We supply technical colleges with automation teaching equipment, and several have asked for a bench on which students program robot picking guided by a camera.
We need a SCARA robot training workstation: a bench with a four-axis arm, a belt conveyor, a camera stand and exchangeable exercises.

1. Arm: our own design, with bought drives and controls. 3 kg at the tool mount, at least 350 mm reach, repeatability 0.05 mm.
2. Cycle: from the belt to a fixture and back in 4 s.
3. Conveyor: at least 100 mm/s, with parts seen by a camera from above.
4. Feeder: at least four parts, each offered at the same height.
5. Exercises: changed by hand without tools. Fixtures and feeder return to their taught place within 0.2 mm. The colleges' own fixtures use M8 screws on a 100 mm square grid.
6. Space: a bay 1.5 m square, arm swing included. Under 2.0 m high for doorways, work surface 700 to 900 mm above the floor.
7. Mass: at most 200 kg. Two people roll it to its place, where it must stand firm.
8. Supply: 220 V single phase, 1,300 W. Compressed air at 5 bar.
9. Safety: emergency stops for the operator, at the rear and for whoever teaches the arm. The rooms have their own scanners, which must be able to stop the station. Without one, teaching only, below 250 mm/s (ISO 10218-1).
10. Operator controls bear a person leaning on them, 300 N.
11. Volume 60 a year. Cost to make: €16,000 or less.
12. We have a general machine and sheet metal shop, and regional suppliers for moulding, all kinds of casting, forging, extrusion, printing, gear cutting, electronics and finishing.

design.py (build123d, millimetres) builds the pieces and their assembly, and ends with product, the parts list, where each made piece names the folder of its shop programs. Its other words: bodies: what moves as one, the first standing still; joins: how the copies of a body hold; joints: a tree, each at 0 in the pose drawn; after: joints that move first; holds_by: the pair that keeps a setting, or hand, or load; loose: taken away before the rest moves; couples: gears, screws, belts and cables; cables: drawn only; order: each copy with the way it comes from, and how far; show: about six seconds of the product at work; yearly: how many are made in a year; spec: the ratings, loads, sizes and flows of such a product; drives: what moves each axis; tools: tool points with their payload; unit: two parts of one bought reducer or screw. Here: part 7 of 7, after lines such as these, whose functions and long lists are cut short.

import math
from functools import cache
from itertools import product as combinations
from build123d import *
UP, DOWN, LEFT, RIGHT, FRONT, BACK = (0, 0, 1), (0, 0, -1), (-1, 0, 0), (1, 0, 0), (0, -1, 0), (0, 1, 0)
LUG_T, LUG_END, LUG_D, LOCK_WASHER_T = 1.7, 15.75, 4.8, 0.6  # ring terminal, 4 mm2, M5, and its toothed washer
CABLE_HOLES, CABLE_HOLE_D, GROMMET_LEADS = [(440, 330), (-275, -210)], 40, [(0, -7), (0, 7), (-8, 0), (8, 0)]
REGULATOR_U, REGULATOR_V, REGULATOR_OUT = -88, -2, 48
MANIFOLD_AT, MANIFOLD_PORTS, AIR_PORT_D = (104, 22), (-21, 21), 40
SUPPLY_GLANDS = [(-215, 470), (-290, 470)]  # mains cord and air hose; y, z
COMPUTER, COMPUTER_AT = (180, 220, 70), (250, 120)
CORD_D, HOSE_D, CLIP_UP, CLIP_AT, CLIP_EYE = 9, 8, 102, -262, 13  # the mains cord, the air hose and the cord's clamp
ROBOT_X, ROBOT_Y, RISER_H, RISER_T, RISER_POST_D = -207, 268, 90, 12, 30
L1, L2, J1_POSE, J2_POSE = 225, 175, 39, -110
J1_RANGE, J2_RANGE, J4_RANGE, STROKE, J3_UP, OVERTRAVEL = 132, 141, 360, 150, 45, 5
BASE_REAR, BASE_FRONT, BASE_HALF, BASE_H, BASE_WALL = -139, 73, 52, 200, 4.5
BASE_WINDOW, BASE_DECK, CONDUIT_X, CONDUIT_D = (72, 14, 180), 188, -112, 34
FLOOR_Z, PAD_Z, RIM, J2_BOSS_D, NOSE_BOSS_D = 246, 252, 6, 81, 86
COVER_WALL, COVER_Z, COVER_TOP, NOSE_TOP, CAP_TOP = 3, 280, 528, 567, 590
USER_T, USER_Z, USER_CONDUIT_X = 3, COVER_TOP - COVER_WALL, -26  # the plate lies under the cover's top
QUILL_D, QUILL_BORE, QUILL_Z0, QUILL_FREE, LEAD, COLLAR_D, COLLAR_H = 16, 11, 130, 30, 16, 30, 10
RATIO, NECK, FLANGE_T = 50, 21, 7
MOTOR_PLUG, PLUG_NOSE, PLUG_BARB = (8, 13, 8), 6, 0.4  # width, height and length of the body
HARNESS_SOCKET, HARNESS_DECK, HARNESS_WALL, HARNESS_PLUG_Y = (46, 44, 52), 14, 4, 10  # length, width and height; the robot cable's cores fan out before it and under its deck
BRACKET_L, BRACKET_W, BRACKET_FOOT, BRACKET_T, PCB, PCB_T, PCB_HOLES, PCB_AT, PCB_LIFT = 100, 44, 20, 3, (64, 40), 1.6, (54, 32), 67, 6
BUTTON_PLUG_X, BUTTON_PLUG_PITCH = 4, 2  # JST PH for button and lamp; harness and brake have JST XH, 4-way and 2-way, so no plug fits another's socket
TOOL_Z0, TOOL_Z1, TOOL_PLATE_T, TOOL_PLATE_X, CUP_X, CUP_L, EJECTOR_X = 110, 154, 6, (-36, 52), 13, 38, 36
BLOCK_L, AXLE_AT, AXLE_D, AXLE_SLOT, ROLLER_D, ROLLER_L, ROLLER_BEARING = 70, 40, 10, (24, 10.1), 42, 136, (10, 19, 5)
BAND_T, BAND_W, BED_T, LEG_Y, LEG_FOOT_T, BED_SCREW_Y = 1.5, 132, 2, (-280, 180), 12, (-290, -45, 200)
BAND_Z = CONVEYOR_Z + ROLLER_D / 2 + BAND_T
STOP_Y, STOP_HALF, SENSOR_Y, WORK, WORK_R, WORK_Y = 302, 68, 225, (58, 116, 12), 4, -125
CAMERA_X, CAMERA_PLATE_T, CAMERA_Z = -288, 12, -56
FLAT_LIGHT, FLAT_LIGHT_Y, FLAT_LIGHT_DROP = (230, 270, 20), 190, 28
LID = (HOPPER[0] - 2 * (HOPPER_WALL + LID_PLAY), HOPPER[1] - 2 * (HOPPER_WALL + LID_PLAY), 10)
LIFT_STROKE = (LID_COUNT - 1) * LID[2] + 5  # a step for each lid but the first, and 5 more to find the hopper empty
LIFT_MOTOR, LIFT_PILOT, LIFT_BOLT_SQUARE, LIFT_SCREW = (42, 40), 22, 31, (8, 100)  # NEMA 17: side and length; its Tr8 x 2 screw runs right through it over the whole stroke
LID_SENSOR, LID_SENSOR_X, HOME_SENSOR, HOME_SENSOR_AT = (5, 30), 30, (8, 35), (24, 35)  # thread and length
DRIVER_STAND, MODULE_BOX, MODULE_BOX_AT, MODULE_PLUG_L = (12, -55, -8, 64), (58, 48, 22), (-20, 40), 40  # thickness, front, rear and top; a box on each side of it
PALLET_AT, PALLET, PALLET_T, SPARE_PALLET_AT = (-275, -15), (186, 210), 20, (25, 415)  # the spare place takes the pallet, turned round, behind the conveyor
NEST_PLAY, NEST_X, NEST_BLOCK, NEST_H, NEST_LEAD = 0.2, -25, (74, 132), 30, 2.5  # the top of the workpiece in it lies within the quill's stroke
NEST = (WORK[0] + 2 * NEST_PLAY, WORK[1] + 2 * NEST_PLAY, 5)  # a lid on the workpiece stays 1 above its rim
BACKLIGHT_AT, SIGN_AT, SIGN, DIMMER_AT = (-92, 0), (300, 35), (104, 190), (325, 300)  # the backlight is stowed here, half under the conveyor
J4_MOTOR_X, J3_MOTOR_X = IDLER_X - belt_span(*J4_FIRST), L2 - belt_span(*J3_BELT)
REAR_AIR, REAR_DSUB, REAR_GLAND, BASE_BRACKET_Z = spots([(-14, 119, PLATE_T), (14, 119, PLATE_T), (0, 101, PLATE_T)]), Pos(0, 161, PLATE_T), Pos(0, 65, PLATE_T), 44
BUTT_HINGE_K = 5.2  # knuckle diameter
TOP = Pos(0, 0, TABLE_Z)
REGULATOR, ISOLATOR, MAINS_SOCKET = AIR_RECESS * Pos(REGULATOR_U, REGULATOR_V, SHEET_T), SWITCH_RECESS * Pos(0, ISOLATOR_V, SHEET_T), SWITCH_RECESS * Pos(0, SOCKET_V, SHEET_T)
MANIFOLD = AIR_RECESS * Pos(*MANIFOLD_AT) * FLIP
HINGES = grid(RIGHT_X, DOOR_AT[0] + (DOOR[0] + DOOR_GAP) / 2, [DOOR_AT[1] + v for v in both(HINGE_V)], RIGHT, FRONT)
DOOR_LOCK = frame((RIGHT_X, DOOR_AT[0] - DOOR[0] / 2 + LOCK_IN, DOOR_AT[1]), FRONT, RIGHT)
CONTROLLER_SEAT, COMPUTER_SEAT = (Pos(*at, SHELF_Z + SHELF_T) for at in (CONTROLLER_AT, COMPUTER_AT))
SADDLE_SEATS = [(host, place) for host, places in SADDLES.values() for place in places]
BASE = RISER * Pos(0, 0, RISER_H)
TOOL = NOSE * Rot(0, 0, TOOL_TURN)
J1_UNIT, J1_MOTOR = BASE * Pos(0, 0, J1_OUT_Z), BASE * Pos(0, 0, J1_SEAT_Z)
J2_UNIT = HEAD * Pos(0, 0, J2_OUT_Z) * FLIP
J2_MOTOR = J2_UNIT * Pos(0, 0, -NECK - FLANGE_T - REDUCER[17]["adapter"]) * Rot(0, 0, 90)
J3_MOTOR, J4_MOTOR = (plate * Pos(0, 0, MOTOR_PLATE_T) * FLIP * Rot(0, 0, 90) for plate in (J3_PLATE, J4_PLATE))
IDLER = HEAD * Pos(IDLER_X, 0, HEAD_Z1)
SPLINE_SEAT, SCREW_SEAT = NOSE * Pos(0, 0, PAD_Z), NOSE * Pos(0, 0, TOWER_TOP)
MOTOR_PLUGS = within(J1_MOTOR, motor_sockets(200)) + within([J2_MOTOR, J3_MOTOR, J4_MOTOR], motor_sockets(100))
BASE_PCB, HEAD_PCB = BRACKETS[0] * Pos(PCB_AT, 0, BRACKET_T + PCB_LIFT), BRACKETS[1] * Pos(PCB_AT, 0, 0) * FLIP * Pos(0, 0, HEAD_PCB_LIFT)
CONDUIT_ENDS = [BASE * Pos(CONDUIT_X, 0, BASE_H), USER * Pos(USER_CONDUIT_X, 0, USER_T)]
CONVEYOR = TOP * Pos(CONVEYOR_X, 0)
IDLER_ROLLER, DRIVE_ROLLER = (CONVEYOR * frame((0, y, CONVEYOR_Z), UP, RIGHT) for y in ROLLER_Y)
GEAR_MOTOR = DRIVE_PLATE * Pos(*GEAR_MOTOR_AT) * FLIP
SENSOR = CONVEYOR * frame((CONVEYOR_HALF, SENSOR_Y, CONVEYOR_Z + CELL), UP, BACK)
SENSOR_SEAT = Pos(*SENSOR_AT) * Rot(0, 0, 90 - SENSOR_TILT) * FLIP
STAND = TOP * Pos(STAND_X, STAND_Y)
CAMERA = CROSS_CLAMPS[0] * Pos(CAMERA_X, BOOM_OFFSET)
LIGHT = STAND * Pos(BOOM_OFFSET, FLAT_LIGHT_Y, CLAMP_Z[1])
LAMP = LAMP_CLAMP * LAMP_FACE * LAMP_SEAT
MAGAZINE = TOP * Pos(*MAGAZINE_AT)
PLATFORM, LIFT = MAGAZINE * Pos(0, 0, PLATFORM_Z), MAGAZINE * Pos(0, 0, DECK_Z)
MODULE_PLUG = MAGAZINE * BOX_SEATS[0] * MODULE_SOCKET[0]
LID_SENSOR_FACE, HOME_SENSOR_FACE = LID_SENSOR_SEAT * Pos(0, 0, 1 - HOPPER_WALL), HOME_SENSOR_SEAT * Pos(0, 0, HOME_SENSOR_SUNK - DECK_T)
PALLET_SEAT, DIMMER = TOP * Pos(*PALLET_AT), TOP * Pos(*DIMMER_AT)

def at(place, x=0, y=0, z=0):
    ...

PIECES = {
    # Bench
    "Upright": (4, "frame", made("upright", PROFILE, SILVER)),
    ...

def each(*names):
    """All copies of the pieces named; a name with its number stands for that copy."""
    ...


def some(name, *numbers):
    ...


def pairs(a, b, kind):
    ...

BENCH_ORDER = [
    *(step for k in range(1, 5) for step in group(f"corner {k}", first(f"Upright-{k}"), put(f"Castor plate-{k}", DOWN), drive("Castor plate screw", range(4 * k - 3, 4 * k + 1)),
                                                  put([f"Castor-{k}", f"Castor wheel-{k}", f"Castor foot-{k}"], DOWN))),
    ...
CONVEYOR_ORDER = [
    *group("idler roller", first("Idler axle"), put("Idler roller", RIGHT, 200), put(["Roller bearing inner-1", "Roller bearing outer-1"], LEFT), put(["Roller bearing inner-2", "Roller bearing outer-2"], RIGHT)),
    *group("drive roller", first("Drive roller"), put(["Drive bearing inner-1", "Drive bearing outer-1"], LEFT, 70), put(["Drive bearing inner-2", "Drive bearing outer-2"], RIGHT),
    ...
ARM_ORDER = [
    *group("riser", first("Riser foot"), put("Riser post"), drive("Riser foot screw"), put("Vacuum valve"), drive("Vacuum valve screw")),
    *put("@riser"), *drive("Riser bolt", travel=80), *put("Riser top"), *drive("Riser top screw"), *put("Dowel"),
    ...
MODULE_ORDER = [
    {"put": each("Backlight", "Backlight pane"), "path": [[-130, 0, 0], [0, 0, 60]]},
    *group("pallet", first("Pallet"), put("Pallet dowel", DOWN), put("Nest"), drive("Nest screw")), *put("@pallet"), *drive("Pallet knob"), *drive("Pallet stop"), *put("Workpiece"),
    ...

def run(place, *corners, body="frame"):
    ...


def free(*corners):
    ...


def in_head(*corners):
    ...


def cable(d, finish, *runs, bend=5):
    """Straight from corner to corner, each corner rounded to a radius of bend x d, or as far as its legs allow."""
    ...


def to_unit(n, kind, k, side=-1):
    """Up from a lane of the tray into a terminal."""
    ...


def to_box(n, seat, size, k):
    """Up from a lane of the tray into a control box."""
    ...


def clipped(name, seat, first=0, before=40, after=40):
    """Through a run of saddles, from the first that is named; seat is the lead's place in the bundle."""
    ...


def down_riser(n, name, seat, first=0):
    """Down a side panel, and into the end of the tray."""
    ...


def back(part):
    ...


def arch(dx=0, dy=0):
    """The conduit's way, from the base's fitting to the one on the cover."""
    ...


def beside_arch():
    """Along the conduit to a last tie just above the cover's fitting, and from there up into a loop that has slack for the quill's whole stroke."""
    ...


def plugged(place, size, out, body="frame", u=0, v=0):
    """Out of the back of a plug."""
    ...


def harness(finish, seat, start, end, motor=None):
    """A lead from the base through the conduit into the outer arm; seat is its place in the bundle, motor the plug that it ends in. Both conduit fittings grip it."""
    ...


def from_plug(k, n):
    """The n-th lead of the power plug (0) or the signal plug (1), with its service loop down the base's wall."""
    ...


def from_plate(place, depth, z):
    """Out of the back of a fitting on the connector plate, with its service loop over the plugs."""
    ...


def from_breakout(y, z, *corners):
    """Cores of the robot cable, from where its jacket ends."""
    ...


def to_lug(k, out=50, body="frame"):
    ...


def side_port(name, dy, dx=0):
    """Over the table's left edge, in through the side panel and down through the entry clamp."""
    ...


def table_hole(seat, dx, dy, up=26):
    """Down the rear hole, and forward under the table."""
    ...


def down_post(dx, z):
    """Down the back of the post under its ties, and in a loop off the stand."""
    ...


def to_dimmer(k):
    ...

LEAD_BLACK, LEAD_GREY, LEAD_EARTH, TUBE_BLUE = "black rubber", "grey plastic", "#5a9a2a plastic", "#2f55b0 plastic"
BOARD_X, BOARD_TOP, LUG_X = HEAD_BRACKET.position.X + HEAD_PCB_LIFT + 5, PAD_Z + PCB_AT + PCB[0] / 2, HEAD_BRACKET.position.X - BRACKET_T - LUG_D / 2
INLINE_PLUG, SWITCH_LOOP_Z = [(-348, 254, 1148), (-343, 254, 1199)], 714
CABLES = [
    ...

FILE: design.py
    cable(HOSE_D, TUBE_BLUE, run(REGULATOR, (-44, 6, REGULATOR_OUT)), free((-396, -520, 564), (-392, -556, 624), (-250, -566, 640), (-218, -566, 480), (-320, -560, 458), (-362, -520, 520), (-432, -520, 520), (-432, -440, 480)),
          clipped("hose", 0, 0, 132, 130), free(*((x, *SUPPLY_GLANDS[1]) for x in (430, 492, 540)), (630, *SUPPLY_GLANDS[1]), (630, SUPPLY_GLANDS[1][0], 5), (760, -250, 5)), bend=12),
    # In the base
    *(cable(7, finish, from_breakout(4 * side, -2, (BASE_REAR + PCB_AT, HARNESS_PLUG_Y * side, 59), (BASE_REAR + PCB_AT, HARNESS_PLUG_Y * side, BASE_BRACKET_Z + HARNESS_SOCKET[2] - HARNESS_DECK)), bend=3)
      for finish, side in ((LEAD_BLACK, 1), (LEAD_GREY, -1))),
    cable(5, LEAD_BLACK, from_breakout(4, 4, (-102, 43, 58), (50, 43, 58), (50, 43, 89.5)), back(plugged(MOTOR_PLUGS[0], MOTOR_PLUG, 27)), bend=3.2),
    cable(4, LEAD_GREY, from_breakout(0, 5, (-100, 37, 70), (-60, 37, 39), (50, 37, 39), (50, 37, 65.5)), back(plugged(MOTOR_PLUGS[1], MOTOR_PLUG, 22)), bend=3.2),
    cable(3, LEAD_GREY, from_breakout(0, -6, (-106, 26, 52), (-100, 32, 16)), run(BASE_PCB, (7, -34, 19), (7, -14, 19), (7, -14, 8.5)), bend=3.2),
    cable(3, LEAD_EARTH, from_breakout(-4, 4, (-117, 33, 72)), to_lug(5, 17), bend=3.2),
    # The conduit and what runs in it
    cable(CONDUIT_D, LEAD_BLACK, run(BASE, (CONDUIT_X, 0, BASE_H + 30)), arch(), in_head((USER_CONDUIT_X, 0, USER_Z + 30)), bend=200),
    harness(LEAD_BLACK, 0, from_plug(0, 0), [420, (-29, 24.5, 385)], 2),
    harness(LEAD_GREY, 5, from_plug(1, 0), [440, (-25, 24.5, 400)], 3),
    harness(LEAD_BLACK, 9, from_plug(0, 1), [429, (50, 24.5, 429)], 4),
    harness(LEAD_GREY, 10, from_plug(1, 1), [453, (50, 24.5, 453)], 5),
    harness(LEAD_BLACK, 11, from_plug(0, 2), [384, (4, 24.5, 384)], 6),
    harness(LEAD_GREY, 1, from_plug(1, 2), [408, (4, 24.5, 408)], 7),
    harness(LEAD_GREY, 2, from_plug(1, 3), [400, (BOARD_X, 0, 380), (BOARD_X, 0, BOARD_TOP - 0.3)]),
    harness(LEAD_EARTH, 3, from_plug(0, 3), [410, (LUG_X, 0, 375), (LUG_X, 0, PAD_Z + 22 + LUG_END)]),
    harness(LEAD_GREY, 4, from_plate(REAR_DSUB, 5, REAR_DSUB.position.Y), [470, (36, -2, 470), (36, -2, USER_Z - 8)]),
    *(harness(TUBE_BLUE, 6 + k, from_plate(REAR_AIR[port], 9, 146 + 5 * k), [482 - 9 * k, (18 + 18 * k, -21, 482 - 9 * k), (18 + 18 * k, -21, USER_Z - 12)]) for k, port in enumerate((0, 2, 1))),
    # In the outer arm
    cable(3, LEAD_BLACK, in_head((J3_MOTOR_X - 19, -11, 341), (74, -26, 341), (18, -26, 341), (-5, -35, 329), (BOARD_X + 1, -35, 329), (BOARD_X + 1, -PCB[1] / 2, 329))),
    *(cable(1.5, LEAD_BLACK, in_head((x, 19, USER_Z - 20), (x, 19, top), (BOARD_X + 6, 31 + k, top - 20), (BOARD_X, 34 - k, z), (BOARD_X, PCB[1] / 2, z)))
      for k, (x, top) in enumerate(((52, 476), (48, 479), (24, 487), (20, 490))) for z in [PAD_Z + PCB_AT + BUTTON_PLUG_X + BUTTON_PLUG_PITCH * k]),
    cable(3, LEAD_EARTH, back(to_lug(7, 34, "outer arm")), in_head((4, -34, 440), (-30, -12, 400), (LUG_X - 4, 0, 360)), to_lug(6, 30, "outer arm")),
    # Through the quill to the cups
    *(cable(4, finish, in_head((x, -21, USER_Z + 8), (x, -21, top), (L2, 0, top)),
            run(TOOL, (0, y, CAP_TOP - 20), (0, y, 150), (0, y, 118.5), (-24, y, 118.5), (-52, y, 118.5), (-52, far, 94), (port, far, 94), (port, 7, 94), body="quill"), bend=17)
      for finish, x, top, y, far, port in ((TUBE_BLUE, 36, 722, -2.3, 42, EJECTOR_X + 4), (LEAD_BLACK, 54, 706, 2.3, 34, EJECTOR_X - 4))),
    *(cable(4, TUBE_BLUE, run(TOOL, (port, -7, 94), (port, y, 94), (cup, y, 92), (cup, -16, 92), body="quill")) for port, cup, y in ((EJECTOR_X + 4, CUP_X, -32), (EJECTOR_X - 4, -CUP_X, -42))),
    # The vacuum switch's lead is tied along the outside of the conduit.
    cable(2.5, LEAD_BLACK, back(to_unit(7, "plc", 11)), back(down_riser(7, "left", 12, 1)), free((-492, 59, 369)), back(side_port("switch", -4, 18)), free((-470, 180, 850), (-385, 244, 1032), *INLINE_PLUG), beside_arch(), run(TOOL, (3.7, 0, SWITCH_LOOP_Z), body="outer arm"),
          run(TOOL, (3.7, 0, CAP_TOP - 20), (3.7, 0, 150), (3.7, 0, 124), (-24, 0, 124), (-44, 0, 124), (-44, 26, 100), (EJECTOR_X, 26, 100), (EJECTOR_X, 7, 100), body="quill"), bend=24),
    cable(9, LEAD_BLACK, free(*INLINE_PLUG)),  # its in-line plug
    # Camera, lights, conveyor and magazine
    cable(5, LEAD_BLACK, run(CAMERA, (-14.5, 0, CAMERA_Z + 42), (-20, 0, 38), (28, 0, 38), (66, 0, 13), (100, 0, 13), (140, -17, 6), (200, -18, -26)), run(STAND, (-5, 32, 812), (42, 2, 792), (36, -40, 750), (0, -42, 705), (-40, -8, 670), (-32, 18, 590)), down_post(-3, 572),
          run(TOP, (200, 152, 4), (440, 152, 4)), table_hole(0, 0, -7, 60), down_riser(4, "desk", 3), to_box(4, COMPUTER_SEAT, COMPUTER, 1), bend=6.5),
    cable(4, "#802020 rubber", run(LAMP, (0, 4, 56), (0, 4, 74)), run(STAND, (-130, -8, 692), (-158, 0, 662), (-138, 8, 622), (-80, 4, 626), (-36, 4, 642), (-26, 16, 590)), down_post(1.5, 572), to_dimmer(1), bend=12),
    cable(3, LEAD_BLACK, run(LIGHT, (-10, 0, -FLAT_LIGHT_DROP - 10), (-10, -50, -FLAT_LIGHT_DROP - 10)), run(STAND, (34, 30, 680), (30, 18, 590)), down_post(4.5, 572), to_dimmer(0), bend=8),
    cable(4, LEAD_BLACK, run(TOP, (BACKLIGHT_AT[0] + 85, 0, 6), (150, 0, 3)), to_dimmer(2), bend=8),
    cable(5, LEAD_BLACK, run(DIMMER, (10, 125, 30), (10, 165, 30), (115, 165, 26)), table_hole(2, 0, 7), down_riser(16, "desk", 0), to_unit(16, "fuses", 1), bend=4),
    cable(4, LEAD_BLACK, run(GEAR_MOTOR, (0, -7, -115), (0, -7, -260)), run(TOP, (222, 160, 10), (432, 160, 10)), table_hole(4, -8, 0), down_riser(1, "desk", 4), to_unit(1, "driver", 4)),
    cable(3, LEAD_BLACK, run(SENSOR * SENSOR_SEAT, (40, 10, 6), (62, 10, 6)), run(TOP, (166, 200, 70), (166, 180, 8), (212, 144, 3), (448, 144, 3)), table_hole(1, 8, 0), down_riser(7, "desk", 14), to_unit(7, "plc", 2)),
    cable(3, LEAD_BLACK, run(MAGAZINE, (LIFT_MOTOR[0] / 2, -6, 82), (54, -6, 82), (54, -6, 28), (35, -6, 28))),
    cable(4, LEAD_BLACK, run(MAGAZINE, (35, -34, 28), (52, -34, 28), (52, -34, 70), (-52, -34, 70), (-52, -34, 28), (-35, -34, 28)), bend=4),
    cable(2.5, LEAD_BLACK, run(HOME_SENSOR_FACE, (0, 0, HOME_SENSOR[1]), (0, 0, HOME_SENSOR[1] + 16)), run(MAGAZINE, (-50, 28, 72), (-50, -4.5, 60), (-50, -4.5, 28), (-35, -4.5, 28))),
    cable(2.5, LEAD_BLACK, run(LID_SENSOR_FACE, (0, 0, LID_SENSOR[1]), (0, 0, LID_SENSOR[1] + 12)),
          run(MAGAZINE, (-LID_SENSOR_X, 90, 106), (-66, -66, 106), (-84, -66, 96), (-84, -66, 42), (-67, -62, 36), (-62, -7.5, 28), (-35, -7.5, 28))),
    # The magazine's lead lies in a coil behind it, which gives the length for its place at the arm.
    cable(6, LEAD_GREY, run(MODULE_PLUG, (0, 0, MODULE_PLUG_L), (0, 0, MODULE_PLUG_L + 24)),
          run(TOP * Pos(*CABLE_HOLES[1]), (-42, -20, 16), (-42, 60, 3), (56, 60, 3), (56, -50, 3), (-34, -50, 3), (-34, 50, 9), (46, 50, 9), (46, 0, 34), (0, 0, 34), (0, 0, -31)),
          clipped("module", 0, 0, 40, 55), down_riser(17, "left", 2), to_unit(17, "plc", 13), bend=4),
]

BODIES = {}
for name, (count, body, _) in PIECES.items():
    for k, copy in enumerate(each(name)):
        BODIES.setdefault(body if isinstance(body, str) else body[k], []).append(copy)


def hinge(name, on, moves, place, limits=None, axis=UP):
    return {"name": name, "type": "hinge", "on": on, "moves": moves, "at": at(place), "axis": list(axis), **({"range": limits} if limits else {})}


def reach_for(x, y):
    """The moves of J1, J2 and J4 that bring the tool, unturned, over a point of the table."""
    x, y = x - ROBOT_X, y - ROBOT_Y
    elbow = -math.acos((x * x + y * y - L1 ** 2 - L2 ** 2) / (2 * L1 * L2))
    shoulder = math.atan2(y, x) - math.atan2(L2 * math.sin(elbow), L1 + L2 * math.cos(elbow))
    j1, j2 = round(math.degrees(shoulder) - J1_POSE, 1), round(math.degrees(elbow) - J2_POSE, 1)
    return {"J1": j1, "J2": j2, "J4": round(-j1 - j2, 1)}


CUP_Z = TOOL_Z0 - TOOL_PLATE_T - CUP_L
PICK, PLACE = (z + WORK[2] - RISER_H - CUP_Z for z in (BAND_Z, PALLET_T + NEST_H - NEST[2]))
FEED = STOP_Y - WORK[1] / 2 - WORK_Y
CLEAR_UP = J3_UP - 5

# Set screws, and all screws of the arm, tool and conveyor, go in with medium-strength thread locker.
product = {
    "name": "SCARA vision training workstation",
    "yearly": 60,
    "pieces": {name: entry for name, (_, _, entry) in PIECES.items()},
    "bodies": BODIES,
    "joins": [
        *pairs(["Air box", "Switch box"], "Service panel", "weld"), *pairs(["Operator panel", "Desk stiffener"], "Door panel", "weld"), *pairs("Pendant holder", "Rear panel", "weld"),
        *pairs("Teach pendant", "Pendant holder", "rests"), *pairs(["Table grommet", "Module grommet"], "Table", "snap"), *pairs("Side grommet", "Side panel", "snap"), *pairs("Air grommet", "Air box", "snap"),
        *pairs("Upright strip", some("Upright", 3, 3, 4, 4, 2, 2, 1, 1, 3, 2, 4, 1), "snap"), *pairs("Cross strip", some("Cross rail", 1, 1, 3, 3, 2, 2, 4, 4), "snap"),
        *pairs("Side strip", some("Side rail", 1, 3, 2, 4), "snap"), *pairs(DIN_NAMES, "DIN rail", "snap"), *pairs("Cable saddle", [host for host, _ in SADDLE_SEATS], "glue"),
        *pairs("Dowel", "Riser top", "press"), *pairs("Pallet dowel", "Pallet", "press"), *pairs("Magazine dowel", "Magazine base", "press"),  # m6 in a blind H7 hole, drawn line to line
        *pairs("J1 clock pin", "J1 adapter", "press"), *pairs("J2 clock pin", "Chassis", "press"), *pairs("Shoulder buffer", "J1 stop screw", "press"),
        *pairs("Motor plug", [f"J{j} {part}" for j in range(1, 5) for part in ("motor", "encoder")], "snap"), *pairs(["Harness plug", "Signal plug"], "Harness socket", "snap"),
        *pairs("J1 shaft seal", "J1 adapter", "press"), *pairs("J2 shaft seal", "J2 adapter", "press"),
        *pairs("Idler bearing outer", "Idler housing", "press"), *pairs("Idler bearing inner", "Idler shaft", "press"),
        *pairs("Stop collar", "Quill", "clamp"), *pairs("Tool clamp", "Quill", "clamp"),
        *pairs(["Cover insert", "Top insert"], "Cover", "press"),  # knurled, and melted in
        *pairs("Roller bearing outer", "Idler roller", "press"), *pairs("Roller bearing inner", "Idler axle", "press"),
        *pairs("Drive bearing outer", "Bearing block", "press"), *pairs("Drive bearing inner", "Drive roller", "press"),
        *pairs(["Cross clamp", "Lamp clamp"], "Post", "clamp"), *pairs("Cross clamp", "Boom", "clamp"), *pairs("Boom cap", "Boom-1", "press"), *pairs("Boom plug", "Boom-2", "press"), *pairs("Post cap", "Post", "press"),
        *pairs("Guide bush", "Magazine deck", "press"), *pairs("Lid", ["Lift platform", *each("Lid")], "rests"),
        *pairs(["Backlight", "Sign stand"], "Table", "rests"), *pairs("Bar light window", "Bar light", "glue"), *pairs("Cable tie", "Post", "tie"), *pairs("Boom tie", "Boom-1", "tie"),
        *pairs("Magazine tie", "Magazine post-1", "tie"),
    ],
    "joints": [
        hinge("J1", "frame", "inner arm", J1_UNIT, [-J1_RANGE - J1_POSE, J1_RANGE - J1_POSE]),
        hinge("J2", "inner arm", "outer arm", J2_UNIT, [-J2_RANGE - J2_POSE, J2_RANGE - J2_POSE]),
        hinge("J4", "outer arm", "spline nut", SPLINE_SEAT, [-J4_RANGE, J4_RANGE]),
        {"name": "J3", "type": "slide", "on": "spline nut", "moves": "quill", "at": at(SPLINE_SEAT), "axis": list(UP), "range": [J3_UP - STROKE, J3_UP]},
        hinge("J1 rotor", "frame", "J1 rotor", J1_MOTOR), hinge("J2 rotor", "outer arm", "J2 rotor", J2_MOTOR),
        hinge("screw nut", "outer arm", "screw nut", SCREW_SEAT), hinge("J3 rotor", "outer arm", "J3 rotor", J3_MOTOR),
        hinge("idler", "outer arm", "idler", IDLER), hinge("J4 rotor", "outer arm", "J4 rotor", J4_MOTOR),
        hinge("base swivel", "frame", "base swivel", CONDUIT_ENDS[0]), hinge("head swivel", "outer arm", "head swivel", CONDUIT_ENDS[1]),
        hinge("conveyor", "frame", "drive roller", DRIVE_ROLLER, axis=LEFT), hinge("idler roller", "frame", "idler roller", IDLER_ROLLER, axis=LEFT),
        hinge("gear motor", "frame", "gear motor", GEAR_MOTOR, axis=LEFT),
        {"name": "work", "type": "slide", "on": "frame", "moves": "work", "at": at(CONVEYOR, 0, WORK_Y, BAND_Z), "axis": list(BACK), "range": [0, FEED], "loose": True},  # rides on the belt
        {"name": "lift", "type": "slide", "on": "frame", "moves": "lift", "at": at(PLATFORM), "axis": list(UP), "range": [0, LIFT_STROKE]},
        {**hinge("door lock", "door", "lock plug", DOOR_LOCK, [0, 90], RIGHT), "holds_by": ["Lock plug-1", "Door lock-1"]},
        {**hinge("door", "frame", "door", HINGES[0] * Pos(0, 0, BUTT_HINGE_K / 2), [0, 180]), "after": {"door lock": 90}, "holds_by": "hand"},
    ],
    "couples": [
        {"follows": "J1 rotor", "drive": "J1", "ratio": -RATIO, "between": ["J1 wave generator-1", "J1 flexspline-1"], "unit": True},
        {"follows": "J2 rotor", "drive": "J2", "ratio": RATIO, "between": ["J2 wave generator-1", "J2 flexspline-1"], "unit": True},
        {"follows": "screw nut", "drive": "J3", "ratio": -360 / LEAD, "between": ["Screw nut-1", "Quill-1"], "unit": True},  # it also turns with J4
        {"follows": "J3 rotor", "drive": "screw nut", "between": ["J3 pulley-1", "Screw pulley-1"], "belt": "J3 belt-1"},
        {"follows": "idler", "drive": "J4", "between": ["Idler pinion-1", "Spline pulley-1"], "belt": "J4 second belt-1"},
        {"follows": "J4 rotor", "drive": "idler", "between": ["J4 pulley-1", "Idler wheel-1"], "belt": "J4 first belt-1"},
        {"follows": "gear motor", "drive": "conveyor", "between": ["Gear pulley-1", "Roller pulley-1"], "belt": "Drive belt-1"},
        {"follows": "idler roller", "drive": "conveyor", "between": ["Idler roller-1", "Drive roller-1"], "belt": "Conveyor belt-1"},
    ],
    "drives": [
        {"joint": "J1", "by": ["J1 motor-1", "J1 rotor-1"], "rated": 24, "peak": 56, "speed": 600},  # 0.64 N m x 50 x 0.75; the reducer limits the peak
        {"joint": "J2", "by": ["J2 motor-1", "J2 rotor-1"], "rated": 12, "peak": 34, "speed": 600},  # 0.32 N m x 50 x 0.75
        {"joint": "J3", "by": ["J3 motor-1", "J3 rotor-1"], "rated": 135, "peak": 400, "speed": 1100, "brake": True, "with": "J4"},  # 0.32 N m x 1.25 on a 16 lead x 0.86
        {"joint": "J4", "by": ["J4 motor-1", "J4 rotor-1"], "rated": 2.9, "peak": 8.5, "speed": 2600},  # 0.32 N m x 10 x 0.9
        {"joint": "conveyor", "by": ["Gearbox-1", "Gear motor shaft-1"], "rated": 0.9, "peak": 2.8, "speed": 360},  # 137 mm/s; the toothed belt limits the rating
        {"joint": "lift", "by": ["Lift motor-1", "Lift screw-1"], "rated": 100, "peak": 130, "speed": 20},  # 0.12 N m at 600 rpm on a 2 lead x 0.35; the screw locks itself
    ],
    "tools": [{"on": "Tool plate-1", "at": at(TOOL, z=CUP_Z), "payload_kg": 3}],  # the arm's rating; these two cups hold 21 N, enough for parts of 0.7 kg
    "cables": CABLES,
    "order": BENCH_ORDER + CONVEYOR_ORDER + ARM_ORDER + MODULE_ORDER,
    # The magazine is parked out of the arm's reach; for its exercise it takes the pallet's dowel holes, and the pallet its spare place.
    # Its one lead is plugged, and long enough for both places. The lift steps up by a lid until the lid sensor sees one, so each is picked at 179 above the table.
    # The cups rise to 201, so a lid clears the hopper's rim, at 186, by 5. Automatic running at this speed needs a guard in its socket.
    "show": [
        {"move": {"J3": CLEAR_UP, "conveyor": round(360 * FEED / (math.pi * (ROLLER_D + BAND_T))), "work": FEED, "lift": LID[2]}, "seconds": 2.8},
        {"move": {"J3": PICK}, "seconds": 0.3},
        {"move": {"J3": CLEAR_UP}, "seconds": 0.3},
        {"move": reach_for(PALLET_AT[0] + NEST_X, PALLET_AT[1]), "seconds": 0.9},
        {"move": {"J3": PLACE}, "seconds": 0.5},
        {"move": {"J3": CLEAR_UP}, "seconds": 0.4},
        {"move": {"J1": 0, "J2": 0, "J4": 0, "lift": 0}, "seconds": 0.9},
        {"move": {"J3": 0}, "seconds": 0.2},
    ],
    "spec": {"grams": 150000, "volts": 220, "watts": 1300, "flows": [
        {"of": "air", "bar": 5, "in": at(REGULATOR, -42, 6, REGULATOR_OUT), "out": at(REGULATOR, 136, 6, REGULATOR_OUT), "bore": 4},
        {"of": "air", "bar": 5, "in": at(MANIFOLD, 10, 0, 10), "out": at(MANIFOLD, 0, MANIFOLD_PORTS[1], 18), "bore": 4},
    ]},
}
